Hello,

Our customers work on a laptop or phone in hotels, cafés and borrowed offices, and miss their second screen. We want a portable monitor with its own folding stand, and expect to sell 20,000 a year.

The picture should be 16 inch, 16:10. The display must fit a 410 × 260 mm sleeve, be at most 14 mm thick and weigh at most 1.25 kg. The stand travels separately: at most 1.3 kg, and folded it must fit a bag pocket of 260 × 170 × 40 mm. Joining and parting the two should need no tools.

In the normal working position the screen's top edge should be at least 430 mm above the table. Users must be able to lower it by at least 50 mm without it coming more than 20 mm nearer, and to turn it to portrait. With one hand steadying the stand, 5 to 12 N at the top edge should tilt the screen from that position. It must stay where it is left, through about ten adjustments a day for five years. A 20 N pull on any edge must not take the display off the stand. In the working position it must not tip on a 10° slope in any direction.

One USB-C cable brings picture and power, at most 15 W at 5 V. Please give it two sockets, so that a charger can help a weak phone. We also need small speakers, and keys for on/off and brightness. Otherwise it must be silent.

It is used indoors, next to matt silver laptops, and should match them evenly over all its visible housing. Our repair shop must be able to open the display and change the electronics without scrapping the housing.

Regards

# The design

## What the desk and the bag ask

The display will weigh about 1.09 kg: housing 0.445, LCD 0.34, glass 0.23, the rest 0.077. That is 10.7 N, held high over a base that must fit a 170 mm wide pocket. Three things follow: the joints must hold this weight by themselves, the feet must reach far enough for the slope, and the mount must resist a 20 N pull at the end of a long lever.

## Height out of a 260 mm pocket

| Choice | Taken | Alternative | Why it loses |
|---|---|---|---|
| Stand | two arms folding in a Z | one 240 mm arm | it reaches the height, but lowering it 50 mm from a 19° lean brings the screen 84 mm nearer |
| Joint | pin in a slit spring sleeve | friction discs under a nut | four faces of 3 mm mean radius need about 1,500 N a side for the base's 2.35 N m, and a nut that reversing motion can loosen |
| Mount | magnets round a cone | latched slide-in plate | it holds harder, but still needs a turntable for portrait |
| Housing | aluminium | moulded plastic | for equal stiffness the 1.2 mm floor grows to about 3.7 mm, and the display to 14.5 mm |
| Closing the display | glass taped to a tray | screwed back cover | easier to open, but adds a second large piece and a joint all round |

The lower arm is 111 mm between axes and the upper 165 mm. With the arms leaning 19° forward and the screen 13° back, the heights add up: hinge 6.5, lower arm 106, upper arm 149, head 99, upper half of the display 117; together 478 mm. Leaning the lower arm to 79° and bending the elbow 85° lowers the screen 66 mm and brings it 5 mm nearer.

Folded, the lower arm lies in a window in the base, the upper arm lies back to back with it, and the head comes down on top. The upper arm's neck is cranked forward so that the head clears it by the height of pad and cone. The stack is 32.5 mm high and 228 mm long.

The base is 150 × 200 mm. The feet's centres stand 65 mm to each side and the centre of gravity is about 240 mm up, so it tips sideways at 15°. Forward it is 18°, back 23°. With a solid base the stand would weigh 1.37 kg; pockets 7 mm deep under its two sides take out 107 g and leave 3 mm above them.

## Joints that hold without a nut

Each of the three axes has a shaft and a sleeve at either side. The sleeve's two collars are pressed into the inner member and the shaft's knurled head into the outer, so the torque path has no play. Between the collars the sleeve is slit to a C with a 4.5 mm bore, which a greased 4.6 mm pin spreads.

I estimate that each millimetre of spring presses with 440 N and that the ends add 1,700 N. With friction 0.13 and a 2.3 mm pin radius, the 14 mm base spring gives 2 × 0.13 × 7,860 N × 2.3 mm = 4.7 N m. The 12 mm elbow spring gives 4.2 and the 3 mm tilt spring 1.8 N m. Gravity asks at most about 3.4, 3.0 and 1.3 N m in positions that stand.

The knuckles are 10 mm across, which leaves 1.25 mm of wall round the 7.5 mm sleeve seats.

## A display that comes off and turns

Eight 20 × 3 mm magnets stand with alternating poles on a 2 mm steel ring in the head. They pull on a like ring inside the housing, across 2.4 mm of pad, floor and clearance, with an estimated 190 N. The weakest case is a pull at the edge farthest from the mount, when the display tips over the pad's far edge 42 mm from the centre: 190 × 42 / (182.5 + 42) = 36 N. At the lower edge in portrait, the ball plunger's push of about 6 N brings this down to 33 N.

At 123 N of magnet pull it would be 20 N. Magnets of 2 mm on 1.5 mm rings would pull with an estimated 130 N, too near to that. The pull grows with the square of magnet / (magnet + gap), so 3 mm give (3 / 5.4)² / (2 / 4.4)² = 1.5 times as much, and rings a third thicker carry the stronger field. The head is 6.5 mm thick to leave 1.3 behind its ring. A pull test has to confirm the estimate.

A 45° cone, 38 mm across and 4 mm high, finds its recess from 4 mm aside and carries the weight. The display turns on a PTFE pad, and a ball plunger clicks into one of four dimples at each quarter turn.

## Twelve millimetres of display

From the back: floor 1.2, room for the board's parts 3.6, board 1, gap 1.8, LCD 2.8, glass 1.1, and a rim standing 0.5 mm ahead of the glass, so that it meets the table first. Ribs 2.6 mm high stiffen the floor except under the board, whose parts fill that room.

There is no fan. The faces together are 0.17 m²; at about 10 W/m²K, 10 W warms them by some 6 K on average. A soft pad leads the scaler chip's heat to the floor.

## Pieces and how they are made

| Piece | Material | Process | What it asks of the shape |
|---|---|---|---|
| Shell | aluminium 6061-T6 | milled from plate, anodised | round inside corners, entry for the undercutting tool |
| Base | 6061-T6 | milled from bar, anodised, laser marked | corner reliefs, hinge bores open to the sides |
| Arms, head | 6061-T6 | extruded, sawn, milled, bored, anodised | one section across the width |
| Hinge shafts | 16MnCr5 | cold headed, case hardened, ground | radius at the pin's root |
| Sleeves | 42CrMo4 | cold formed, slit, hardened, ground | cuts as wide as a cutter |
| Steel rings | DC01 | stamped, zinc plated | flat, one blank for both |
| Face pad | PTFE | knife cut, self-adhesive | flat outline |
| Cone; key caps; hinge caps | acetal; ABS; TPE | moulded | even walls |
| Glass tape, key cushions | foam | die cut | webs of 2.8 mm or more |
| Scaler board | FR4, four layers | etched, placed, reflowed | all parts on one side |

Wrought aluminium is used for all the visible housing because die castings anodise unevenly. At 20,000 a year, extrusion saves milling the arms' profiles.

Bought: LCD module, cover glass, speakers, key switches, thermal pad, magnets, ball plunger, feet, cables and screws.

## Order of assembly

1. Stick the feet to the base. Press the sleeves into both arms and grease them.
2. Set the lower arm in the window and press a shaft in from each side, then cap it. Join the upper arm and the head in the same way.
3. Fit ring, magnets, pad, cone and plunger to the head.
4. Fit ring, thermal pad, speakers and key caps in the shell. Plug the cables into the board first, since its sockets end up facing the floor, then slide it in and screw it down.
5. Bond the LCD to the glass, connect and test it, then lay the tape and press the glass home.
6. Hang the display on the head.

## Check against the brief

| Target | Verdict |
|---|---|
| 16 inch, 16:10 | met, active area 345 × 215 mm |
| Display 410 × 260 × 14 mm, 1.25 kg | met: 366 × 235 × 12 mm with keys, 1.09 kg |
| Stand 1.3 kg | met: 1.26 kg |
| Folded 260 × 170 × 40 mm | met: 228 × 150 × 32.5 mm |
| No tools to join or part | met: magnets hold the display, and by calculation 36 N at a side edge tips it off |
| Top edge 430 mm; 50 mm lower, at most 20 mm nearer | met: 478 mm; 66 mm lower, 5 mm nearer |
| Portrait | met: the mount turns without end, with a detent every 90° |
| Tilt with 5 to 12 N | met by calculation when new, if the steadying hand holds the arm: 7.6 to 9.0 N, in portrait 5.8 to 6.9 N. Worn by a fifth it takes only 5.9 N, and in portrait 4.6 N, which is too light; a 4 mm tilt spring would make that 5.3 N; torque to be tested |
| Stays where left, five years | holds by estimate when new; not shown when worn: 3.8, 3.3 and 1.4 N m against 3.4, 3.0 and 1.3, which 0.01 mm less spread would use up. The fits' tolerances must be set; torque and life to be tested |
| 20 N pull on any edge | 33 N by calculation; magnets to be tested |
| 10° slope | met: 15° in the worst direction |
| One cable, two sockets | the shell has openings for two sockets, which aren't drawn yet; picture and power over one cable, and a charger's help on the second, to be tested with the chosen scaler chip |
| 15 W at 5 V | 10 W estimated; to be tested |
| Speakers, keys, silence | met: two 1 W speakers, three keys, no fan |
| Even matt silver | one alloy and finish, except for the small light grey keys and hinge caps; the blasting or etching that makes it matt must still be specified; batches to be compared |
| Repairable | met, but the tape must be warmed, parted and renewed |

The weak spots that stay open:

- Hinge torque cannot be reset. Wear of 5 µm on each face takes 0.02 mm of the 0.1 mm spread, a fifth of the torque. With a 9 mm spring the elbow would then hold 2.7 N m, and with a 12 mm one the base 3.3, both under their worst cases, so that low positions with the screen laid far back might sink. The base's 14 mm spring holds 3.8 N m when worn and the elbow's 12 mm spring 3.3, against 3.4 and 3.0; the elbow's 54 mm knuckle has no room for two longer sleeves. The collars' grip at the full torque has to be tested.
- Pulled forward by its top edge alone, the screen turns the base hinge at about 7 N, before the tilt. That is 0.5 N m / 0.47 m = 1 N more than with a 12 mm spring, still short of what the tilt takes. The steadying hand belongs on the arm; the buyer has yet to say whether users can be asked for that.
- The stand can be set past its feet: at full height with the elbow bent over 30°, or straight and leaning over 49°. Fixed stops would keep it from folding, and the elbow's knuckle has no room for linked ones, so a picture lasered under the base, which isn't in the model yet, and the instructions in the box are to show that the middle of the screen belongs over the base. Whether a warning is enough must be agreed with the buyer before release.
- The sockets are not sealed.
- The board's pin-out and core supply must be checked against the chosen scaler chip before boards are ordered.

The mount's pull and the hinges' torque, grip and life bar its release until tests bear them out.

design.py (build123d, millimetres) builds the pieces and their assembly, and ends with product, the parts list, where each made piece names the folder of its shop programs. Its other words: bodies: what moves as one, the first standing still; joins: how the copies of a body hold; joints: a tree, each at 0 in the pose drawn; after: joints that move first; holds_by: the pair that keeps a setting, or hand, or load; lifted: off the floor for this move; stops: copies that meet at the end of a range; followers: pushed along until they touch; cables: drawn only; order: each copy with the way it comes from, and how far; show: about six seconds of the product at work; comes_out: pulls right out; yearly: how many are made in a year; spec: the ratings, loads, sizes and flows of such a product; turn: leaves its place by turning.

FILE: design.py
"""Portable 16 inch monitor on a folding magnetic stand."""
from math import cos, radians, sin, tan

from build123d import *


ARM_LEAN = 19  # forward
SCREEN_LEAN = 13  # back

# Base
BASE_W, BASE_D, BASE_R, BASE_EDGE = 150, 200, 10, 0.5
BASE_T, NOSE_BEVEL = 10, 5
PIVOT_Y = 70
CORNER_R = 2.8  # milled inside corners
RAMP_ANGLE, RAMP_L, RAMP_GAP = 18, 18, 1.4
STOP_H, STOP_LEAN = 2.5, 5  # the top of the window's rear wall stops the lower arm short of upright, against tipping backward
FOOT_D, FOOT_H, FOOT_SEAT, FOOT_SINK = 10, 3, 10.5, 1.5
FEET = [(x, y) for x in (-65, 65) for y in (-88, 93)]
HOLLOW_W, HOLLOW_L, HOLLOW_DEPTH, HOLLOW_R = 22, 130, 7, 5  # pockets under both sides, against the weight
HOLLOWS = [(x, -7) for x in (-59.5, 59.5)]

# Arms and head: x across, y to the back, z along, origin on the piece's lower hinge
ARM_W, ARM_EDGE, SIDE_GAP, DIE_R = 87, 0.8, 0.5, 0.4
LOWER_L, BAND_L, BAND_DEPTH = 111, 16, 1.2
UPPER_L, UPPER_T = 164, 6
KNUCKLE_R, KNUCKLE_GAP, TONGUE_W = 5, 0.4, 54
EAR_TAIL, NOTCH_L, NECK_ANGLE = 10, 8, 45
HEAD_L, HEAD_T, HEAD_R, HEEL_L, TAPER_L, FORK_L = 100, 6.5, 12, 16, 42, 18
GRIP_L, GRIP_T = 5, 1.5  # the head's tip is undercut, for a finger to unfold it

# Magnetic mount: poles alternate between two steel rings and pull about 190 N
CONE_D, CONE_H, CONE_WALL, CONE_PLAY = 38, 4, 1.8, 0.2  # its 45 degree flank finds the display's recess from 4 aside
HUB_D, HUB_HOLE, HUB_SINK = 9.5, 3.4, 1.2
CSK_D, CSK_L, CSK_PITCH, CSK_HEAD_D, CSK_KEY = 3, 8, 0.5, 6.72, 2  # ISO 10642 M3 x 8
RING_OD, RING_ID, RING_T, RING_PLAY = 78, 42, 2, 0.4
MAGNET_D, MAGNET_T, MAGNET_SINK, MAGNETS = 20, 3, 0.2, 8
PAD_W, PAD_L, PAD_R, PAD_T, PAD_PLAY = 84, 122, 10.5, 1, 1

# Swivel: 0.9 N m on the PTFE pad, and 0.4 more to leave a detent at each quarter turn
DETENT_R, DIMPLES, DIMPLE_D, DIMPLE_DEPTH = 70, 4, 2, 0.6
DETENT_D, DETENT_PITCH, DETENT_L, DETENT_GAP, BALL_D, BALL_STROKE = 4, 0.7, 9, 0.1, 2.5, 0.8  # ball plunger M4 x 9

# Friction hinges, with z outward from the side of the inner member. At each side a greased pin has spread a slit spring sleeve by 0.1;
# both are knurled into their members, so that the hinge has no free play
SEAT_D, SEAT_DEPTH, BORE_D, KNURL_OVER = 7.5, 29, 6, 0.08  # reamed for sleeve and shaft
KNURL_L, PIN_D, PIN_L, PIN_ROOT, POINT_L, POINT = 12, 4.6, 27, 0.3, 2, 0.3
LIP_D, LIP_T, COLLAR_L, COLLAR_BORE = 8.6, 0.4, 3, 4.8  # the pin runs in the spring alone, clear of both collars
FAR_OVER = 0.05  # the far collar goes in first, and leaves the near one metal to bite
SLEEVE_D, SLEEVE_BORE, SLIT_W, CUT_W, SPINE_X = 7.2, 4.5, 2, 4, -0.5  # the cross cuts have a round floor, at SPINE_X
SPRING_L = {"Base": 14, "Elbow": 12, "Tilt": 3}  # each mm presses with 440 N, the spines add 1700; at friction 0.13 the hinges hold 4.7, 4.2 and 1.8 N m
CAP_D, CAP_L, BARB_L, BARB_GRIP = 7, 0.6, 1.8, 0.3  # the grip is over the seat's width

# Display: x to the right, y up, z from the back to the glass
SHELL_W, SHELL_H, SHELL_R, RIM = 365, 235, 8, 1
SHELL_T, FLOOR, LEDGE, BACK_R = 12, 1.2, 4, 1
RIB_T, RIB_Z, POCKET_R = 1.5, 3.8, 5.5  # a grid of ribs stiffens the floor
RIBS_X, RIBS_Y = (-100, -41, 41, 100), (-76, -41, 0, 41, 76)
GLASS_T, GLASS_GAP, TAPE_T, TAPE_W = 1.1, 0.5, 0.5, 3.4
GLASS_SINK = 0.5  # behind the rim, which meets the table first
LCD_W, LCD_H, LCD_T = 350, 223, 2.8
DRIVER_W, DRIVER_H, DRIVER_T = 200, 10, 1.5  # the module's own driver board
SPEAKER_W, SPEAKER_H, SPEAKER_T, SPEAKER_RIM = 30, 20, 4, 2
SPEAKERS = [(-60, -88), (60, -88)]
GRILLE_D, GRILLE_PITCH, GRILLE_COLUMNS, GRILLE_ROWS = 2, 3, 8, 5

# Board, ports and keys along the left wall
PORT_WALL, BAY_FLOOR, BAY_H, BAY_R, ENTRY_R = 1, 0.8, 7, 7, 7.5
BOARD_W, BOARD_L, BOARD_T, BOARD_R, BOARD_GAP, BOARD_Y, BOARD_Z = 70, 100, 1, 1, 0.3, -35, 4.8
BOARD_HOLES = [(19, -20), (19, 28), (65, -45), (65, 45)]  # from the middle of the board's left edge
SCREW_D, SCREW_PITCH, SCREW_L, SCREW_HEAD_D, SCREW_HEAD_H, SCREW_HOLE = 2, 0.4, 4, 4, 0.6, 2.2
POST_D, TAP_DEPTH, PILOT_DEPTH = 5, 3.6, 4.25
PORTS, PORT_W, PORT_H, PORT_R, PORT_Z = (-34, -6), 10, 3.8, 1.1, 3.15  # round a USB-C receptacle, shell 8.94 x 3.16
KEYS, KEY_W, KEY_H, KEY_PLAY, KEY_PROUD, KEY_TRAVEL = (15, 28, 41), 8, 2.8, 0.4, 0.8, 0.2
FLANGE_W, FLANGE_T, CUSHION_T, CUSHION_SQUEEZE = 10.4, 1, 1, 0.35
SWITCH_W, SWITCH_L, SWITCH_H, PLUNGER_D, PLUNGER_L = 4.5, 2.6, 3.3, 2, 0.8
CHIP_AT, CHIP_H, GAP_PAD_W, GAP_PAD_T = (41, -20), 1.1, 10, 3  # the scaler, a TQFP-100, and the pad, drawn free, that it squeezes by 0.5
PANEL_SOCKET, SPEAKER_SOCKETS = (64, -17.5), [(66, -38), (66, -31.5)]

# Worked out
LIFT = FOOT_H - FOOT_SINK
WINDOW_W = ARM_W + 2 * SIDE_GAP
FORK_W = TONGUE_W + 2 * SIDE_GAP
ELBOW_Y = UPPER_T / 2  # this far behind the lower arm's middle, the arms fold back to back
UPPER_FRONT = -KNUCKLE_R - ELBOW_Y
TILT_Y = UPPER_FRONT - KNUCKLE_R - PAD_T - CONE_H  # the folded head's cone lies on the upper arm
EAR_L = EAR_TAIL + KNUCKLE_R
RELIEF_TAIL = EAR_TAIL + 1
BAND_Z = LOWER_L - BAND_L
HEAD_TOP = HEAD_L + ARM_W / 2 + GRIP_L
WINDOW_REAR = PIVOT_Y + KNUCKLE_R / cos(radians(STOP_LEAN)) - BASE_T / 2 * tan(radians(STOP_LEAN))
WINDOW_FRONT = PIVOT_Y - LOWER_L - RAMP_GAP
RAMP = Pos(0, PIVOT_Y - LOWER_L, BASE_T / 2 + ELBOW_Y) * Rot(-RAMP_ANGLE, 0, 0) * Pos(0, 0, -KNUCKLE_R)  # under the folded elbow
MAGNET_R = (RING_OD + RING_ID) / 4
MAGNET_DEPTH = MAGNET_T + MAGNET_SINK
BALL_SINK = DIMPLE_DEPTH + BALL_D / 2 - BALL_D / 2 / sin(radians(59))  # into a drill's 118 degree point
BALL_PRESSED = BALL_STROKE - DETENT_GAP - BALL_SINK
GLASS_Z = SHELL_T - GLASS_SINK - GLASS_T
LEDGE_Z = GLASS_Z - TAPE_T
RECESS_D, RECESS = CONE_D + CONE_PLAY, CONE_H + CONE_PLAY
WALL_X = -SHELL_W / 2 + PORT_WALL
BOARD_X = WALL_X + BOARD_GAP
BAY_ENTRY = (RIM + LEDGE + ENTRY_R - SHELL_W / 2, BOARD_Y)
CABLE_Z = RIB_Z + 1.2
PLUNGER_SETBACK = FLANGE_T + CUSHION_T - CUSHION_SQUEEZE  # from the wall
POSTS = [(BOARD_X + x, BOARD_Y + y) for x, y in BOARD_HOLES]
UP = (Align.CENTER, Align.CENTER, Align.MIN)
DOWN = (Align.CENTER, Align.CENTER, Align.MAX)


def oblong(width, tail=EAR_TAIL, angle=0):
    """Round about a hinge's axis, and drawn out to one side."""
    with BuildSketch(mode=Mode.PRIVATE) as shape:
        with Locations(Rot(0, 0, angle) * Pos(tail / 2, 0)):
            SlotCenterToCenter(tail, width)
    return shape.sketch


def outline(inset=0):
    """The display's outline, or a line inside it."""
    with BuildSketch(mode=Mode.PRIVATE) as shape:
        RectangleRounded(SHELL_W - 2 * inset, SHELL_H - 2 * inset, SHELL_R - inset)
    return shape.sketch


def extruded(section):
    """An arm's section with the corner radii of an extrusion die."""
    for amount in -DIE_R, 2 * DIE_R, -DIE_R:
        section = offset(section, amount, mode=Mode.PRIVATE)
    return section


def fork_cuts(width, axis):
    """The bores for the shafts and the seats for their caps, in both cheeks of a hinge's outer member."""
    with BuildPart(mode=Mode.PRIVATE) as cuts:
        for d, depth in (BORE_D, width / 2), (CAP_D, CAP_L + BARB_L):
            with BuildSketch(Plane.YZ.offset(width / 2)):
                with Locations(axis):
                    Circle(d / 2)
            extrude(amount=-depth)
        mirror(about=Plane.YZ)
    return cuts.part


def seat_cuts(width, axis):
    """The seats for the sleeves in both sides of a hinge's inner member."""
    with BuildPart(mode=Mode.PRIVATE) as cuts:
        with BuildSketch(Plane.YZ.offset(width / 2)):
            with Locations(axis):
                Circle(SEAT_D / 2)
        extrude(amount=-min(SEAT_DEPTH, width / 2))  # in the upper arm the two seats meet
        mirror(about=Plane.YZ)
    return cuts.part


def edge_cuts(y, start, end):
    """Chamfers along both edges of an arm's front."""
    with BuildPart(mode=Mode.PRIVATE) as cuts:
        with BuildSketch(Plane.XY.offset(start)):
            with Locations((-ARM_W / 2, y), (ARM_W / 2, y)):
                RegularPolygon(ARM_EDGE, 4)
        extrude(amount=end - start)
    return cuts.part


def window():
    with BuildSketch(mode=Mode.PRIVATE) as shape:
        with Locations((0, WINDOW_FRONT)):
            Rectangle(WINDOW_W, WINDOW_REAR - WINDOW_FRONT, align=(Align.CENTER, Align.MIN))
        fillet(shape.vertices().group_by(Axis.Y)[0], CORNER_R)
        with Locations((0, WINDOW_REAR)), GridLocations(WINDOW_W - 2 * CORNER_R, 0, 2, 1):
            Circle(CORNER_R)  # reliefs for the arm's corners
    return shape.sketch


def window_rim(outset):
    """A line round the window and its ramp, from the hinge forward."""
    front = (RAMP * Pos(0, -RAMP_L)).position.Y + BASE_EDGE
    with BuildSketch(mode=Mode.PRIVATE) as shape:
        with Locations((0, (front + PIVOT_Y + CORNER_R) / 2)):
            RectangleRounded(WINDOW_W + 2 * outset, PIVOT_Y + CORNER_R - front + 2 * outset, CORNER_R + outset)
    return shape.sketch


def make_base():
    """A frame whose window takes the folded lower arm; the elbow then lies on the ramp."""
    with BuildPart() as base:
        with BuildSketch():
            RectangleRounded(BASE_W, BASE_D, BASE_R)
        extrude(amount=BASE_T)
        chamfer(base.edges().group_by(Axis.Z)[-1], BASE_EDGE)
        with BuildSketch(Plane.YZ):
            Polygon((-BASE_D / 2, 0), (NOSE_BEVEL - BASE_D / 2, 0), (-BASE_D / 2, NOSE_BEVEL), align=None)
        extrude(amount=BASE_W / 2, both=True, mode=Mode.SUBTRACT)
        extrude(window(), BASE_T, mode=Mode.SUBTRACT)
        with Locations(Pos(0, PIVOT_Y, BASE_T / 2) * Rot(STOP_LEAN, 0, 0)):  # the stop's face
            Box(WINDOW_W - 2 * CORNER_R, 2 * KNUCKLE_R, BASE_T, align=UP, mode=Mode.SUBTRACT)
        with Locations((0, PIVOT_Y)):  # room for the knuckle, under the stop
            Box(WINDOW_W - 2 * CORNER_R, 2 * (KNUCKLE_R + KNUCKLE_GAP), BASE_T - STOP_H, align=UP, mode=Mode.SUBTRACT)
        with BuildSketch(RAMP):
            RectangleRounded(WINDOW_W, 2 * RAMP_L, CORNER_R)
        extrude(amount=BASE_T, mode=Mode.SUBTRACT)
        extrude(Pos(0, 0, BASE_T) * window_rim(BASE_EDGE), -2 * BASE_EDGE, taper=45, mode=Mode.SUBTRACT)
        with Locations(FEET):
            Cylinder(FOOT_SEAT / 2, FOOT_SINK, align=UP, mode=Mode.SUBTRACT)
        with BuildSketch():
            with Locations(HOLLOWS):
                RectangleRounded(HOLLOW_W, HOLLOW_L, HOLLOW_R)
        extrude(amount=HOLLOW_DEPTH, mode=Mode.SUBTRACT)
        add(fork_cuts(BASE_W, (PIVOT_Y, BASE_T / 2)), mode=Mode.SUBTRACT)
    return base.part


def lower_section():
    r = KNUCKLE_R
    with BuildSketch(mode=Mode.PRIVATE) as section:
        Polygon((-r, 0), (r, 0), (r, LOWER_L), (BAND_DEPTH - r, LOWER_L), (BAND_DEPTH - r, BAND_Z + BAND_DEPTH), (-r, BAND_Z), align=None)
        Circle(r)
        with Locations((ELBOW_Y, LOWER_L)):
            add(oblong(2 * r, angle=-90))
    return extruded(section.sketch)


def make_lower_arm():
    """Its foot is the inner member of the base hinge; its two ears are the outer member of the elbow."""
    with BuildPart() as arm:
        extrude(Plane.YZ * lower_section(), ARM_W / 2, both=True)
        with BuildSketch(Plane.XZ.offset(KNUCKLE_R + KNUCKLE_GAP - ELBOW_Y)):  # room for the upper arm's knuckle
            with Locations((0, LOWER_L)):
                RectangleRounded(FORK_W, 2 * NOTCH_L, CORNER_R)
        extrude(amount=-3 * KNUCKLE_R, mode=Mode.SUBTRACT)
        with BuildSketch(Plane.XZ.offset(-KNUCKLE_R)):  # the back is flat between the ears
            with Locations((0, LOWER_L)):
                Rectangle(FORK_W, 2 * EAR_L)
        extrude(amount=-KNUCKLE_R, mode=Mode.SUBTRACT)
        add(edge_cuts(-KNUCKLE_R, -KNUCKLE_R, LOWER_L), mode=Mode.SUBTRACT)
        add(edge_cuts(BAND_DEPTH - KNUCKLE_R, BAND_Z + BAND_DEPTH / 2, LOWER_L), mode=Mode.SUBTRACT)
        add(fork_cuts(ARM_W, (ELBOW_Y, LOWER_L)), mode=Mode.SUBTRACT)
        add(seat_cuts(ARM_W, (0, 0)), mode=Mode.SUBTRACT)
    return arm.part


def upper_section():
    middle = UPPER_FRONT + UPPER_T / 2
    crank = (middle, UPPER_L - (middle - TILT_Y) / tan(radians(NECK_ANGLE)))
    with BuildSketch(mode=Mode.PRIVATE) as section:
        with Locations((middle, 0)):
            Rectangle(UPPER_T, UPPER_L - KNUCKLE_R, align=(Align.CENTER, Align.MIN))
        with Locations((0, 0), (TILT_Y, UPPER_L)):
            Circle(KNUCKLE_R)
        SlotArc(Line(crank, (TILT_Y, UPPER_L), mode=Mode.PRIVATE), UPPER_T)
    return extruded(section.sketch)


def make_upper_arm():
    """The inner member of the elbow and of the tilt hinge; its neck is cranked forward so that the head folds onto it."""
    with BuildPart() as arm:
        extrude(Plane.YZ * upper_section(), ARM_W / 2, both=True)
        with BuildSketch(Plane.YZ.offset(TONGUE_W / 2), Plane.YZ.offset(-ARM_W / 2)):  # room for the ears at both ends
            add(oblong(2 * (KNUCKLE_R + KNUCKLE_GAP), RELIEF_TAIL, 90))
            with Locations((UPPER_FRONT, UPPER_L)):
                Rectangle(4 * UPPER_T, 2 * FORK_L, align=(Align.MAX, Align.CENTER))
                Rectangle(2 * UPPER_T, 2 * KNUCKLE_R)
        extrude(amount=(ARM_W - TONGUE_W) / 2, mode=Mode.SUBTRACT)
        add(edge_cuts(UPPER_FRONT, 0, UPPER_L), mode=Mode.SUBTRACT)
        for axis in (0, 0), (TILT_Y, UPPER_L):
            add(seat_cuts(TONGUE_W, axis), mode=Mode.SUBTRACT)
    return arm.part


def head_section():
    r, back = KNUCKLE_R, HEAD_T - KNUCKLE_R
    with BuildSketch(mode=Mode.PRIVATE) as section:
        Polygon((-r, 0), (r, 0), (r, HEEL_L), (back, HEEL_L + TAPER_L), (back, HEAD_TOP), (back - GRIP_T, HEAD_TOP), (-r, HEAD_TOP - GRIP_L), align=None)
        Circle(r)
    return extruded(section.sketch)


HEAD_FACE = Plane((0, -KNUCKLE_R, HEAD_L), x_dir=(1, 0, 0), z_dir=(0, -1, 0))


def make_head():
    """Carries the magnets on their shunt, round the cone on which the display turns."""
    with BuildPart() as head:
        extrude(Plane.YZ * head_section(), ARM_W / 2, both=True)
        with BuildSketch(HEAD_FACE):  # round corners, and a fork for the upper arm's neck
            RectangleRounded(ARM_W, ARM_W + 2 * GRIP_L, HEAD_R)
            Rectangle(ARM_W, HEAD_L + KNUCKLE_R, align=(Align.CENTER, Align.MAX))
            with Locations((0, -HEAD_L)):
                RectangleRounded(FORK_W, 2 * FORK_L, CORNER_R, mode=Mode.SUBTRACT)
        extrude(amount=-2 * KNUCKLE_R, mode=Mode.INTERSECT)
        with BuildSketch(HEAD_FACE):
            Circle(CSK_D / 2)
            with Locations((0, -DETENT_R)):
                Circle(DETENT_D / 2)
        extrude(amount=-2 * KNUCKLE_R, mode=Mode.SUBTRACT)
        with BuildSketch(HEAD_FACE):
            Circle((RING_OD + RING_PLAY) / 2)
            Circle((RING_ID - RING_PLAY) / 2, mode=Mode.SUBTRACT)
        extrude(amount=-MAGNET_DEPTH - RING_T, mode=Mode.SUBTRACT)
        with BuildSketch(HEAD_FACE):
            with PolarLocations(MAGNET_R, MAGNETS):
                Circle((MAGNET_D + RING_PLAY) / 2)
        extrude(amount=-MAGNET_DEPTH, mode=Mode.SUBTRACT)
        add(fork_cuts(ARM_W, (0, 0)), mode=Mode.SUBTRACT)
    return head.part


def disc(outside, thickness, inside=0):
    with BuildPart() as part:
        Cylinder(outside / 2, thickness, align=UP)
        if inside:
            Hole(inside / 2)
    return part.part


def make_steel_ring():
    return disc(RING_OD, RING_T, RING_ID)


def make_face_pad():
    """The slick face on which the display turns; it reaches down to the fork, so that a pull at the display's top does not peel it off."""
    with BuildPart() as pad:
        with BuildSketch():
            with Locations((0, (PAD_W - PAD_L) / 2)):
                RectangleRounded(PAD_W, PAD_L, PAD_R)
            Circle((CONE_D + PAD_PLAY) / 2, mode=Mode.SUBTRACT)
            with Locations((0, -DETENT_R)):
                Circle((DETENT_D + PAD_PLAY) / 2, mode=Mode.SUBTRACT)
        extrude(amount=PAD_T)
    return pad.part


def make_centring_cone():
    """Leads the display home and carries its weight; z = 0 is the pad's face."""
    r, under, hub = CONE_D / 2, CONE_H - CONE_WALL, HUB_D / 2
    with BuildPart() as cone:
        with BuildSketch(Plane.XZ):
            Polygon((0, -PAD_T), (hub - 0.2, -PAD_T), (hub, under), (r - CONE_WALL - PAD_T - under, under), (r - CONE_WALL, -PAD_T), (r, -PAD_T), (r, 0),
                    (r - CONE_H, CONE_H), (0, CONE_H), align=None)
        revolve(axis=Axis.Z)
        with Locations((0, 0, CONE_H - HUB_SINK)):
            Cylinder(CSK_HEAD_D / 2 + 0.1, HUB_SINK, align=UP, mode=Mode.SUBTRACT)
            CounterSinkHole(HUB_HOLE / 2, CSK_HEAD_D / 2, counter_sink_angle=90)
    return cone.part


def make_cone_screw():
    with BuildPart() as screw:
        Cone(CSK_D / 2, CSK_HEAD_D / 2, (CSK_HEAD_D - CSK_D) / 2, align=DOWN)
        Cylinder(CSK_D / 2, CSK_L, align=DOWN)
        with BuildSketch():
            RegularPolygon(CSK_KEY / 2, 6, major_radius=False)
        extrude(amount=-1.1, mode=Mode.SUBTRACT)
    return screw.part


def make_detent_body():
    with BuildPart() as body:
        Cylinder(DETENT_D / 2, DETENT_L, align=DOWN)
        Cylinder(BALL_D / 2 + 0.05, BALL_D, align=DOWN, mode=Mode.SUBTRACT)
        with Locations((0, 0, -DETENT_L)):  # driver's slot
            Box(DETENT_D, 0.6, 0.7, align=UP, mode=Mode.SUBTRACT)
    return body.part


def make_detent_ball():
    with BuildPart() as ball:
        Sphere(BALL_D / 2, align=DOWN)
    return ball.part


def make_magnet():
    return disc(MAGNET_D, MAGNET_T)


def make_foot():
    with BuildPart() as foot:
        Cone(FOOT_D / 2 - 0.8, FOOT_D / 2, FOOT_H, align=DOWN)
    return foot.part

def make_hinge_shaft():
    """A knurled head, and the pin with the point that spreads the sleeve. The straight knurl is a cylinder over its crests"""
    with BuildPart() as shaft:
        Cylinder((BORE_D + KNURL_OVER) / 2, KNURL_L, align=UP)
        chamfer(shaft.edges().filter_by(GeomType.CIRCLE), POINT)
        Cylinder(PIN_D / 2, PIN_L - POINT_L, align=DOWN)
        fillet(shaft.edges().filter_by(GeomType.CIRCLE).filter_by_position(Axis.Z, 0, 0).sort_by(SortBy.RADIUS)[0], PIN_ROOT)
        with Locations((0, 0, POINT_L - PIN_L)):
            Cone(PIN_D / 2 - POINT, PIN_D / 2, POINT_L, align=DOWN)
    return shaft.part


def sleeve_walls(spring_l):
    """A sleeve's outside and bore as (r, z), from the lip down, and the middles of its cross cuts. Both walls taper along the spines, with no step."""
    top = -COLLAR_L - CUT_W
    bottom = top - spring_l
    far = bottom - CUT_W
    end = far - COLLAR_L
    outside = [(SEAT_D + KNURL_OVER, 0), (SEAT_D + KNURL_OVER, POINT - COLLAR_L), (SEAT_D, -COLLAR_L), (SLEEVE_D, top), (SLEEVE_D, bottom),
               (SEAT_D, far), (SEAT_D + FAR_OVER, far - POINT), (SEAT_D + FAR_OVER, end + POINT), (SLEEVE_D, end)]
    bore = [(COLLAR_BORE, LIP_T), (COLLAR_BORE, -COLLAR_L), (SLEEVE_BORE, top), (SLEEVE_BORE, bottom), (COLLAR_BORE, far), (COLLAR_BORE, end)]
    return [(d / 2, z) for d, z in outside], [(d / 2, z) for d, z in bore], (top + CUT_W / 2, bottom - CUT_W / 2)

def make_sleeve(spring_l):
    """A C-shaped spring, drawn unspread, between two knurled collars; a wide spine takes half its torque to each. The knurls are cylinders"""
    outside, bore, cuts = sleeve_walls(spring_l)
    with BuildPart() as sleeve:
        with BuildSketch(Plane.XZ):
            Polygon(*bore, *outside[::-1], (LIP_D / 2, 0), (LIP_D / 2, LIP_T), align=None)
        revolve(axis=Axis.Z)
        with BuildSketch(Plane.XZ):  # cross cuts
            with Locations([(SPINE_X + CUT_W / 2, z) for z in cuts]):
                add(oblong(CUT_W, SLEEVE_D))
        extrude(amount=SLEEVE_D, both=True, mode=Mode.SUBTRACT)
        with Locations((SLEEVE_D / 2, 0, cuts[0])):  # slit
            Box(SLEEVE_D / 2, SLIT_W, cuts[0] - cuts[1], align=DOWN, mode=Mode.SUBTRACT)
    return sleeve.part


def make_base_sleeve():
    return make_sleeve(SPRING_L["Base"])


def make_elbow_sleeve():
    return make_sleeve(SPRING_L["Elbow"])


def make_tilt_sleeve():
    return make_sleeve(SPRING_L["Tilt"])


def make_hinge_cap():
    """A plug with a barb all round; on the floor of its seat it lies flush."""
    with BuildPart() as cap:
        Cylinder(CAP_D / 2, CAP_L, align=UP)
        Cylinder((CAP_D + BARB_GRIP) / 2, BARB_L, align=DOWN)
        chamfer(cap.edges().group_by(Axis.Z)[0], 0.4)
    return cap.part


def floor_pockets():
    """The shell's floor between its ribs, which frame the target ring and keep out from under the board."""
    with BuildSketch(mode=Mode.PRIVATE) as pockets:
        Rectangle(SHELL_W - 2 * (RIM + LEDGE), SHELL_H - 2 * (RIM + LEDGE))
        for y in RIBS_Y:
            with Locations((RIBS_X[0] if y < BOARD_Y + BOARD_L / 2 else -SHELL_W / 2, y)):
                Rectangle(SHELL_W, RIB_T, align=(Align.MIN, Align.CENTER), mode=Mode.SUBTRACT)
        Rectangle(RIBS_X[2] - RIBS_X[1], RING_OD)  # the middle rib leaves room for the ring
        with Locations([(x, 0) for x in RIBS_X]):
            Rectangle(RIB_T, SHELL_H, mode=Mode.SUBTRACT)
        fillet(pockets.vertices(), POCKET_R)
    return pockets.sketch


def make_shell():
    """A ribbed tray with a ledge for the glass, posts for the board, and the mount's recess and dimples in its back."""
    with BuildPart() as shell:
        extrude(outline(), SHELL_T)
        fillet(shell.edges().group_by(Axis.Z)[0], BACK_R)
        extrude(Pos(0, 0, LEDGE_Z) * outline(RIM), SHELL_T, mode=Mode.SUBTRACT)
        extrude(Pos(0, 0, RIB_Z) * outline(RIM + LEDGE), SHELL_T, mode=Mode.SUBTRACT)
        extrude(Pos(0, 0, FLOOR) * floor_pockets(), SHELL_T, mode=Mode.SUBTRACT)
        with BuildSketch(Plane.XY.offset(BAY_FLOOR)):  # bay under the ledge for the board's edge, sunk under its sockets and switches
            with Locations((WALL_X + BAY_R, BOARD_Y)):
                SlotCenterToCenter(BOARD_L, 2 * BAY_R, rotation=90)
            with Locations(BAY_ENTRY):  # where its cutter goes in
                Circle(ENTRY_R)
        extrude(amount=BAY_H, mode=Mode.SUBTRACT)
        Cylinder((RING_ID - RING_PLAY) / 2, RECESS + FLOOR, align=UP)  # centres the target ring
        Cone(RECESS_D / 2, RECESS_D / 2 - RECESS, RECESS, align=UP, mode=Mode.SUBTRACT)
        with PolarLocations(DETENT_R, DIMPLES):
            Cone(DIMPLE_D / 2, 0, DIMPLE_DEPTH, align=UP, mode=Mode.SUBTRACT)
        with Locations(POSTS):
            Cylinder(POST_D / 2, BOARD_Z, align=UP)
            with Locations((0, 0, BOARD_Z)):
                Cylinder(SCREW_D / 2, TAP_DEPTH, align=DOWN, mode=Mode.SUBTRACT)
                Cylinder((SCREW_D - SCREW_PITCH) / 2, PILOT_DEPTH, align=DOWN, mode=Mode.SUBTRACT)
        with Locations(SPEAKERS), GridLocations(GRILLE_PITCH, GRILLE_PITCH, GRILLE_COLUMNS, GRILLE_ROWS):
            Hole(GRILLE_D / 2)
        with BuildSketch(Plane.YZ.offset(WALL_X)):
            with Locations([(BOARD_Y + y, PORT_Z) for y in PORTS]):
                RectangleRounded(PORT_W, PORT_H, PORT_R)
            with Locations([(BOARD_Y + y, PORT_Z) for y in KEYS]):
                SlotOverall(KEY_W + KEY_PLAY, KEY_H + KEY_PLAY)
        extrude(amount=-PORT_WALL, mode=Mode.SUBTRACT)
    return shell.part


def make_cover_glass():
    with BuildPart() as glass:
        extrude(outline(RIM + GLASS_GAP), GLASS_T)
    return glass.part


def make_glass_tape():
    with BuildPart() as tape:
        with BuildSketch():
            add(outline(RIM + LEDGE - TAPE_W))
            add(outline(RIM + LEDGE), mode=Mode.SUBTRACT)
        extrude(amount=TAPE_T)
    return tape.part


def make_lcd_module():
    with BuildPart() as lcd:
        Box(LCD_W, LCD_H, LCD_T, align=DOWN)
        with Locations((0, (DRIVER_H - LCD_H) / 2, -LCD_T)):
            Box(DRIVER_W, DRIVER_H, DRIVER_T, align=DOWN)
    return lcd.part


def make_speaker():
    with BuildPart() as speaker:
        with BuildSketch():
            RectangleRounded(SPEAKER_W, SPEAKER_H, 2 * SPEAKER_RIM)
        extrude(amount=SPEAKER_T)
        with BuildSketch():  # the diaphragm lies back from the adhesive rim
            RectangleRounded(SPEAKER_W - 2 * SPEAKER_RIM, SPEAKER_H - 2 * SPEAKER_RIM, SPEAKER_RIM)
        extrude(amount=1, mode=Mode.SUBTRACT)
    return speaker.part


def make_scaler_board():
    """Its parts are on top; it lies in the shell with them toward the floor."""
    with BuildPart() as board:
        with BuildSketch():
            RectangleRounded(BOARD_W, BOARD_L, BOARD_R, align=(Align.MIN, Align.CENTER))
            with Locations([(x, -y) for x, y in BOARD_HOLES]):
                Circle(SCREW_HOLE / 2, mode=Mode.SUBTRACT)
        extrude(amount=BOARD_T)
    return board.part


def make_thermal_pad():
    with BuildPart() as pad:
        Box(GAP_PAD_W, GAP_PAD_W, GAP_PAD_T, align=UP)
    return pad.part


def make_board_screw():
    with BuildPart() as screw:
        Cylinder(SCREW_HEAD_D / 2, SCREW_HEAD_H, align=UP)
        Cylinder(SCREW_D / 2, SCREW_L, align=DOWN)
        with BuildSketch(Plane.XY.offset(SCREW_HEAD_H)):  # cross recess
            Rectangle(1.6, 0.4)
            Rectangle(0.4, 1.6)
        extrude(amount=-1, mode=Mode.SUBTRACT)
    return screw.part


def make_key_cap():
    with BuildPart() as key:
        with BuildSketch():
            SlotOverall(KEY_W, KEY_H)
        extrude(amount=PORT_WALL + KEY_PROUD, taper=1)
        fillet(key.edges().group_by(Axis.Z)[-1], 0.3)
        with BuildSketch():
            Rectangle(FLANGE_W, KEY_H)
        extrude(amount=-FLANGE_T)
    return key.part


def make_key_cushion():
    """Foam between cap and plunger: it takes up their tolerances, and is too soft to work the switch by itself."""
    with BuildPart() as cushion:
        Box(KEY_W, KEY_H, CUSHION_T, align=DOWN)
    return cushion.part


def make_key_switch():
    with BuildPart() as switch:
        with Locations((0, 0, -PLUNGER_L)):
            Box(SWITCH_W, SWITCH_H, SWITCH_L, align=DOWN)
            Cylinder(PLUNGER_D / 2 + 0.05, PLUNGER_L + KEY_TRAVEL, align=DOWN, mode=Mode.SUBTRACT)
    return switch.part


def make_switch_plunger():
    with BuildPart() as plunger:
        Cylinder(PLUNGER_D / 2, 2 * PLUNGER_L, align=DOWN)
    return plunger.part


# Where everything stands
LOWER = Pos(0, PIVOT_Y, LIFT + BASE_T / 2) * Rot(ARM_LEAN, 0, 0)
UPPER = LOWER * Pos(0, ELBOW_Y, LOWER_L)
HEAD = UPPER * Pos(0, TILT_Y, UPPER_L) * Rot(-ARM_LEAN - SCREEN_LEAN, 0, 0)
MOUNT = HEAD * HEAD_FACE.location
DISPLAY = MOUNT * Pos(0, 0, PAD_T)
DETENT = DISPLAY * Pos(0, -DETENT_R, 0)
KEY_PLACES = [DISPLAY * Plane((WALL_X, BOARD_Y + y, PORT_Z), x_dir=(0, 1, 0), z_dir=(-1, 0, 0)).location for y in KEYS]

# Each hinge: its frame, and the widths of its inner and outer member; and a place on each side of the inner one
HINGES = [(LOWER, ARM_W, BASE_W), (UPPER, TONGUE_W, ARM_W), (UPPER * Pos(0, TILT_Y, UPPER_L), TONGUE_W, ARM_W)]
SIDES = [(frame * Plane((side * inner / 2, 0, 0), x_dir=(0, 0, 1), z_dir=(side, 0, 0)).location, (outer - inner) / 2)
         for frame, inner, outer in HINGES for side in (-1, 1)]

if __name__ == "__main__":
    shaft, base_sleeve, elbow_sleeve, tilt_sleeve = make_hinge_shaft(), make_base_sleeve(), make_elbow_sleeve(), make_tilt_sleeve()
    cap, ring, magnet, foot = make_hinge_cap(), make_steel_ring(), make_magnet(), make_foot()
    speaker, screw = make_speaker(), make_board_screw()
    key, cushion, switch, plunger = make_key_cap(), make_key_cushion(), make_key_switch(), make_switch_plunger()
    assembly = Compound(children=[
        Pos(0, 0, LIFT) * make_base(),  # Base-1
        *[Pos(x, y, FOOT_H) * foot for x, y in FEET],  # Foot
        LOWER * make_lower_arm(),  # Lower arm-1
        UPPER * make_upper_arm(),  # Upper arm-1
        HEAD * make_head(),  # Head-1
        *[at * base_sleeve for at, _ in SIDES[:2]],  # Base sleeve
        *[at * elbow_sleeve for at, _ in SIDES[2:4]],  # Elbow sleeve
        *[at * tilt_sleeve for at, _ in SIDES[4:]],  # Tilt sleeve
        *[at * Pos(0, 0, SIDE_GAP + PIN_ROOT) * shaft for at, _ in SIDES],  # Hinge shaft
        *[at * Pos(0, 0, cheek - CAP_L) * cap for at, cheek in SIDES],  # Hinge cap
        MOUNT * Pos(0, 0, -MAGNET_DEPTH - RING_T) * ring,  # Steel ring-1
        *[MOUNT * Pos(0, 0, -MAGNET_DEPTH) * at * magnet for at in PolarLocations(MAGNET_R, MAGNETS)],  # Magnet
        MOUNT * make_face_pad(),  # Face pad-1
        DISPLAY * make_centring_cone(),  # Centring cone-1
        DISPLAY * Pos(0, 0, CONE_H - HUB_SINK) * make_cone_screw(),  # Cone screw-1
        DETENT * Pos(0, 0, -DETENT_GAP) * make_detent_body(),  # Detent body-1
        DETENT * Pos(0, 0, BALL_SINK) * make_detent_ball(),  # Detent ball-1
        DISPLAY * make_shell(),  # Shell-1
        DISPLAY * Pos(0, 0, FLOOR) * ring,  # Steel ring-2
        *[DISPLAY * Pos(x, y, FLOOR) * speaker for x, y in SPEAKERS],  # Speaker
        DISPLAY * Pos(BOARD_X, BOARD_Y, FLOOR) * Pos(CHIP_AT) * make_thermal_pad(),  # Thermal pad-1
        DISPLAY * Pos(BOARD_X, BOARD_Y, BOARD_Z + BOARD_T) * Rot(180, 0, 0) * make_scaler_board(),  # Scaler board-1
        *[DISPLAY * Pos(x, y, BOARD_Z + BOARD_T) * screw for x, y in POSTS],  # Board screw
        *[at * key for at in KEY_PLACES],  # Key cap
        *[at * Pos(0, 0, -FLANGE_T) * cushion for at in KEY_PLACES],  # Key cushion
        *[at * Pos(0, 0, -PLUNGER_SETBACK) * switch for at in KEY_PLACES],  # Key switch
        *[at * Pos(0, 0, -PLUNGER_SETBACK) * plunger for at in KEY_PLACES],  # Switch plunger
        DISPLAY * Pos(0, 0, LEDGE_Z) * make_glass_tape(),  # Glass tape-1
        DISPLAY * Pos(0, 0, GLASS_Z) * make_lcd_module(),  # LCD module-1
        DISPLAY * Pos(0, 0, GLASS_Z) * make_cover_glass(),  # Cover glass-1
    ])


def point(frame, x=0, y=0, z=0):
    return list((frame * Pos(x, y, z)).position)


def way(frame, x=0, y=0, z=0):
    return list((frame * Pos(x, y, z)).position - frame.position)


def copies(name, count, first=0):
    return [f"{name}-{first + i + 1}" for i in range(count)]


def shaft_parts(*sides):
    return [f"{name}-{k + 1}" for k in sides for name in ("Hinge shaft", "Hinge cap")]


def put(names, direction, travel=20):
    return {"put": names, "from": direction, "travel": travel}


def with_sleeves(arm, *sides):
    """The sleeves are pressed in on a piloted punch up to their lips, all slits one way, and greased."""
    return {"group": arm.lower(), "steps": [{"put": [f"{arm}-1"]}, *[put([SLEEVES[k]], way(SIDES[k][0], z=1), 45) for k in sides]]}


def fit_shafts(*sides):
    """Each shaft is pressed in through its cheek, against an anvil on the far side, and capped."""
    return [put([name], way(SIDES[k][0], z=1), 60) for k in sides for name in shaft_parts(k)]


def cable(d, finish, socket, end, heading):
    """From a socket of the board, up over the ribs, to its end."""
    x, y = BOARD_X + socket[0] + 3, BOARD_Y + socket[1]
    path = [((x, y, BOARD_Z - 1.2), (1, 0)), ((RIBS_X[0], y, CABLE_Z), (1, 0)), (end, heading)]
    return {"d": d, "finish": finish, "through": [["display", point(DISPLAY, *at), way(DISPLAY, *along)] for at, along in path]}


FRONT, BACK, INWARD = way(DISPLAY, z=1), way(DISPLAY, z=-1), way(DISPLAY, x=1)
SILVER = {"material": "aluminium 6061-T6", "finish": "anodised aluminium"}
SWITCH = "side-push tactile switch 4.5 x 3.4 x 3.3, surface mount, 1.6 N"
PLUNGER = "ball plunger M4 x 9, slot, stainless with acetal ball and locking patch, 4 to 9 N"
SPRING_STEEL = {"material": "alloy steel 42CrMo4", "finish": "phosphated, dark grey"}
SLEEVES = [c for hinge in SPRING_L for c in copies(f"{hinge} sleeve", 2)]
INNER = ["Lower arm-1"] * 2 + ["Upper arm-1"] * 4
OUTER = ["Base-1"] * 2 + ["Lower arm-1"] * 2 + ["Head-1"] * 2
PULL_OFF = 30
DISPLAY_OFF = {"mount.slide": PULL_OFF}  # to fold the stand, the display is taken off altogether
KEY_NUMBERS = range(1, len(KEYS) + 1)

product = {
    "name": "Portable monitor on a folding magnetic stand",
    "yearly": 20000,
    "pieces": {
        "Base": {"folder": "base", **SILVER},
        "Lower arm": {"folder": "lower_arm", **SILVER},
        "Upper arm": {"folder": "upper_arm", **SILVER},
        "Head": {"folder": "head", **SILVER},
        "Shell": {"folder": "shell", **SILVER},
        "Hinge shaft": {"folder": "hinge_shaft", "material": "case-hardening steel 16MnCr5", "finish": "phosphated, dark grey"},
        **{f"{hinge} sleeve": {"folder": f"{hinge.lower()}_sleeve", **SPRING_STEEL} for hinge in SPRING_L},
        "Hinge cap": {"folder": "hinge_cap", "material": "TPE", "finish": "light grey plastic"},
        "Steel ring": {"folder": "steel_ring", "material": "steel DC01", "finish": "zinc steel"},
        "Face pad": {"folder": "face_pad", "material": "PTFE", "finish": "white plastic"},  # self-adhesive, with an etched back
        "Centring cone": {"folder": "centring_cone", "material": "acetal (POM)", "finish": "light grey plastic"},
        "Glass tape": {"folder": "glass_tape", "material": "foam", "finish": "black"},  # double-sided acrylic foam tape
        "Key cap": {"folder": "key_cap", "material": "ABS", "finish": "light grey plastic"},
        "Key cushion": {"folder": "key_cushion", "material": "foam", "finish": "black"},
        "Scaler board": {"folder": "scaler_board", "material": "FR4", "finish": "green"},
        "Foot": {"bought": "FOOT 10x3"},
        "Magnet": {"bought": "MAGNET 20x3"},  # neodymium N42
        "Cone screw": {"bought": "ISO10642 M3x8"},
        "Detent body": {"bought": PLUNGER, "material": "stainless steel 303", "finish": "stainless steel", "grams": 0.6,
                        "threads": [{"male": True, "d": DETENT_D, "pitch": DETENT_PITCH, "from": [0, 0, -DETENT_L], "to": [0, 0, 0]}]},
        "Detent ball": {"bought": PLUNGER, "material": "acetal (POM)", "finish": "white plastic", "grams": 0.01},
        "Board screw": {"bought": "wafer head screw M2 x 4, cross recess, with locking patch", "material": "steel", "finish": "zinc steel", "grams": 0.15,
                        "threads": [{"male": True, "d": SCREW_D, "pitch": SCREW_PITCH, "from": [0, 0, 0], "to": [0, 0, -SCREW_L]}]},
        "Key switch": {"bought": SWITCH, "material": "PA6", "finish": "black plastic", "grams": 0.1},
        "Switch plunger": {"bought": SWITCH, "material": "PA6", "finish": "black plastic", "grams": 0.01},
        "Thermal pad": {"bought": "self-adhesive soft thermal gap pad 10 x 10 x 3, 3 W/mK", "material": "silicone", "finish": "grey rubber", "grams": 0.9},
        "Speaker": {"bought": "micro speaker 30 x 20 x 4, 8 ohm 1 W, with adhesive gasket", "material": "PC", "finish": "black plastic", "grams": 4},
        "LCD module": {"bought": "16 inch LCD module 1920 x 1200, 30-pin eDP, LED backlight 12 V 4 W", "material": "glass", "finish": "black", "grams": 340},
        # Clear inside its border; the dark panel bonded behind it makes it black
        "Cover glass": {"bought": "strengthened cover glass 362 x 232 x 1.1, black border", "material": "glass", "finish": "black gloss", "grams": 230},
    },
    "bodies": {
        "base": ["Base-1", *copies("Foot", len(FEET)), *shaft_parts(0, 1)],
        "lower arm": ["Lower arm-1", *SLEEVES[:2], *shaft_parts(2, 3)],
        "upper arm": ["Upper arm-1", *SLEEVES[2:]],
        "head": ["Head-1", *shaft_parts(4, 5), "Steel ring-1", *copies("Magnet", MAGNETS), "Face pad-1", "Centring cone-1", "Cone screw-1", "Detent body-1"],
        "ball": ["Detent ball-1"],
        "display": ["Shell-1", "Steel ring-2", "Thermal pad-1", *copies("Speaker", len(SPEAKERS)), "Scaler board-1", *copies("Board screw", len(POSTS)),
                    *copies("Key switch", len(KEYS)), "Glass tape-1", "LCD module-1", "Cover glass-1"],
        **{f"key {n}": [f"Key cap-{n}", f"Key cushion-{n}", f"Switch plunger-{n}"] for n in KEY_NUMBERS},
    },
    "joins": [
        *[[c, "Base-1", "glue"] for c in copies("Foot", len(FEET))],
        *[[sleeve, member, "press"] for sleeve, member in zip(SLEEVES, INNER)],
        *[[c, member, "press"] for k, member in enumerate(OUTER) for c in shaft_parts(k)],
        *[[c, "Head-1", "glue"] for c in ("Steel ring-1", *copies("Magnet", MAGNETS), "Face pad-1")],
        *[[c, "Shell-1", "glue"] for c in ("Steel ring-2", "Thermal pad-1", *copies("Speaker", len(SPEAKERS)), "Glass tape-1")],
        *[[c, "Cover glass-1", "glue"] for c in ("Glass tape-1", "LCD module-1")],  # for repair the tape is warmed and parted, and then renewed
        *[[f"Key cushion-{n}", f"Key cap-{n}", "glue"] for n in KEY_NUMBERS],
        *[[c, "Scaler board-1", "solder"] for c in copies("Key switch", len(KEYS))],
    ],

    "joints": [
        {"name": "lean", "type": "hinge", "on": "base", "moves": "lower arm", "at": point(LOWER), "axis": [1, 0, 0],
         "range": [STOP_LEAN - ARM_LEAN, 90 - ARM_LEAN], "after": {**DISPLAY_OFF, "elbow": 90}, "lifted": True, "holds_by": ["Hinge shaft-1", "Base sleeve-1"]},
        {"name": "elbow", "type": "hinge", "on": "lower arm", "moves": "upper arm", "at": point(UPPER), "axis": [-1, 0, 0],
         "range": [0, 180], "after": {**DISPLAY_OFF, "lean": 85 - ARM_LEAN}, "lifted": True, "holds_by": ["Hinge shaft-3", "Elbow sleeve-1"]},
        {"name": "tilt", "type": "hinge", "on": "upper arm", "moves": "head", "at": point(HEAD), "axis": [-1, 0, 0],
         "range": [-180 - ARM_LEAN - SCREEN_LEAN, 90 - ARM_LEAN - SCREEN_LEAN], "after": DISPLAY_OFF, "holds_by": ["Hinge shaft-5", "Tilt sleeve-1"]},
        # The magnets press the pad on the shell, and the display turns on it without end, clicking in at each quarter turn
        {"name": "mount", "type": "turn-slide", "on": "head", "moves": "display", "at": point(DISPLAY), "axis": FRONT,
         "range": {"slide": [0, PULL_OFF], "turn": [-180, 180]}, "comes_out": True, "holds_by": ["Face pad-1", "Shell-1"]},
        {"name": "detent", "type": "slide", "on": "head", "moves": "ball", "at": point(DETENT), "axis": BACK, "range": [-BALL_PRESSED, BALL_STROKE - BALL_PRESSED]},
        # The switch's dome returns the key; the cushion gives another 0.4 before the plunger moves
        *[{"name": f"key {n}", "type": "slide", "on": "display", "moves": f"key {n}", "at": point(KEY_PLACES[n - 1]), "axis": INWARD,
           "range": [0, KEY_TRAVEL], "holds_by": [f"Switch plunger-{n}", f"Key switch-{n}"]} for n in KEY_NUMBERS],
    ],
    "followers": [{"joint": "detent", "between": ["Detent ball-1", "Shell-1"], "toward": -1}],
    "stops": [
        {"joint": "lean", "at": STOP_LEAN - ARM_LEAN, "between": ["Lower arm-1", "Base-1"]},
        {"joint": "lean", "at": 90 - ARM_LEAN, "between": ["Lower arm-1", "Base-1"]},
        {"joint": "elbow", "at": 0, "between": ["Upper arm-1", "Lower arm-1"]},
        {"joint": "elbow", "at": 180, "between": ["Upper arm-1", "Lower arm-1"]},
        {"joint": "tilt", "at": -180 - ARM_LEAN - SCREEN_LEAN, "between": ["Centring cone-1", "Upper arm-1"]},
        {"joint": "tilt", "at": 90 - ARM_LEAN - SCREEN_LEAN, "between": ["Head-1", "Upper arm-1"]},
        *[{"joint": f"key {n}", "at": 0, "between": [f"Key cap-{n}", "Shell-1"]} for n in KEY_NUMBERS],
        *[{"joint": f"key {n}", "at": KEY_TRAVEL, "between": [f"Switch plunger-{n}", f"Key switch-{n}"]} for n in KEY_NUMBERS],
    ],

    "cables": [
        cable(2, "black rubber", PANEL_SOCKET, (0, DRIVER_H - LCD_H / 2, GLASS_Z - LCD_T - 1.1), (0, -1)),  # a flat 30-way cable
        *[cable(0.8, finish, (sx, sy + dy), (x - SPEAKER_W / 2, y + 4 * dy, FLOOR + SPEAKER_T - 0.6), (1, 0))
          for (sx, sy), (x, y) in zip(SPEAKER_SOCKETS, SPEAKERS) for dy, finish in ((-0.5, "black plastic"), (0.5, "red plastic"))],
    ],
    "order": [
        {"put": ["Base-1"]},
        put(copies("Foot", len(FEET)), [0, 0, -1]),
        with_sleeves("Lower arm", 0, 1), put(["@lower arm"], way(LOWER, z=1)), *fit_shafts(0, 1),
        with_sleeves("Upper arm", 2, 3, 4, 5), put(["@upper arm"], way(UPPER, z=1)), *fit_shafts(2, 3),
        put(["Head-1"], way(HEAD, z=1), 40), *fit_shafts(4, 5),
        put(["Steel ring-1"], FRONT), put(copies("Magnet", MAGNETS), FRONT), put(["Face pad-1"], FRONT),
        put(["Centring cone-1"], FRONT), put(["Cone screw-1"], FRONT), put(["Detent body-1", "Detent ball-1"], BACK),
        {"group": "board", "steps": [{"put": ["Scaler board-1"]}, *[put([f"Key switch-{n}", f"Switch plunger-{n}"], BACK) for n in KEY_NUMBERS]]},
        {"group": "screen", "steps": [{"put": ["Cover glass-1"]}, put(["LCD module-1"], BACK)]},
        *[{"group": f"cap {n}", "steps": [{"put": [f"Key cap-{n}"]}, put([f"Key cushion-{n}"], INWARD)]} for n in KEY_NUMBERS],
        {"group": "display", "steps": [
            {"put": ["Shell-1"]},
            put(["Steel ring-2", "Thermal pad-1", *copies("Speaker", len(SPEAKERS))], FRONT),
            *[{"put": [f"@cap {n}"], "path": [[8, 0, 0], way(DISPLAY, z=20)]} for n in KEY_NUMBERS],
            {"put": ["@board"], "path": [[5.5, 0, 0], way(DISPLAY, z=20)]},  # with its cables plugged in and latched, as their sockets face the floor
            put(copies("Board screw", len(POSTS)), FRONT), put(["Glass tape-1"], FRONT), put(["@screen"], FRONT)]},
        put(["@display"], FRONT, 60),
    ],
    "show": [
        {"move": {"key 1": KEY_TRAVEL}, "seconds": 0.2},
        {"move": {"key 1": 0}, "light": True, "seconds": 0.4},
        {"move": {"lean": 60, "elbow": 85, "tilt": -25}, "seconds": 1.4},
        {"move": {"tilt": 5}, "seconds": 0.8},
        {"move": {"lean": 0, "elbow": 0, "tilt": 0}, "seconds": 1.4},
        {"move": {"mount.turn": 90}, "seconds": 1.2},
        {"move": {"mount.turn": 0}, "seconds": 1},
    ],
    "spec": {"size": [SHELL_W, BASE_D, 480], "grams": 2350, "volts": 5, "watts": 10, "loads": [{"joint": "tilt", "newtons": 20}]},
}
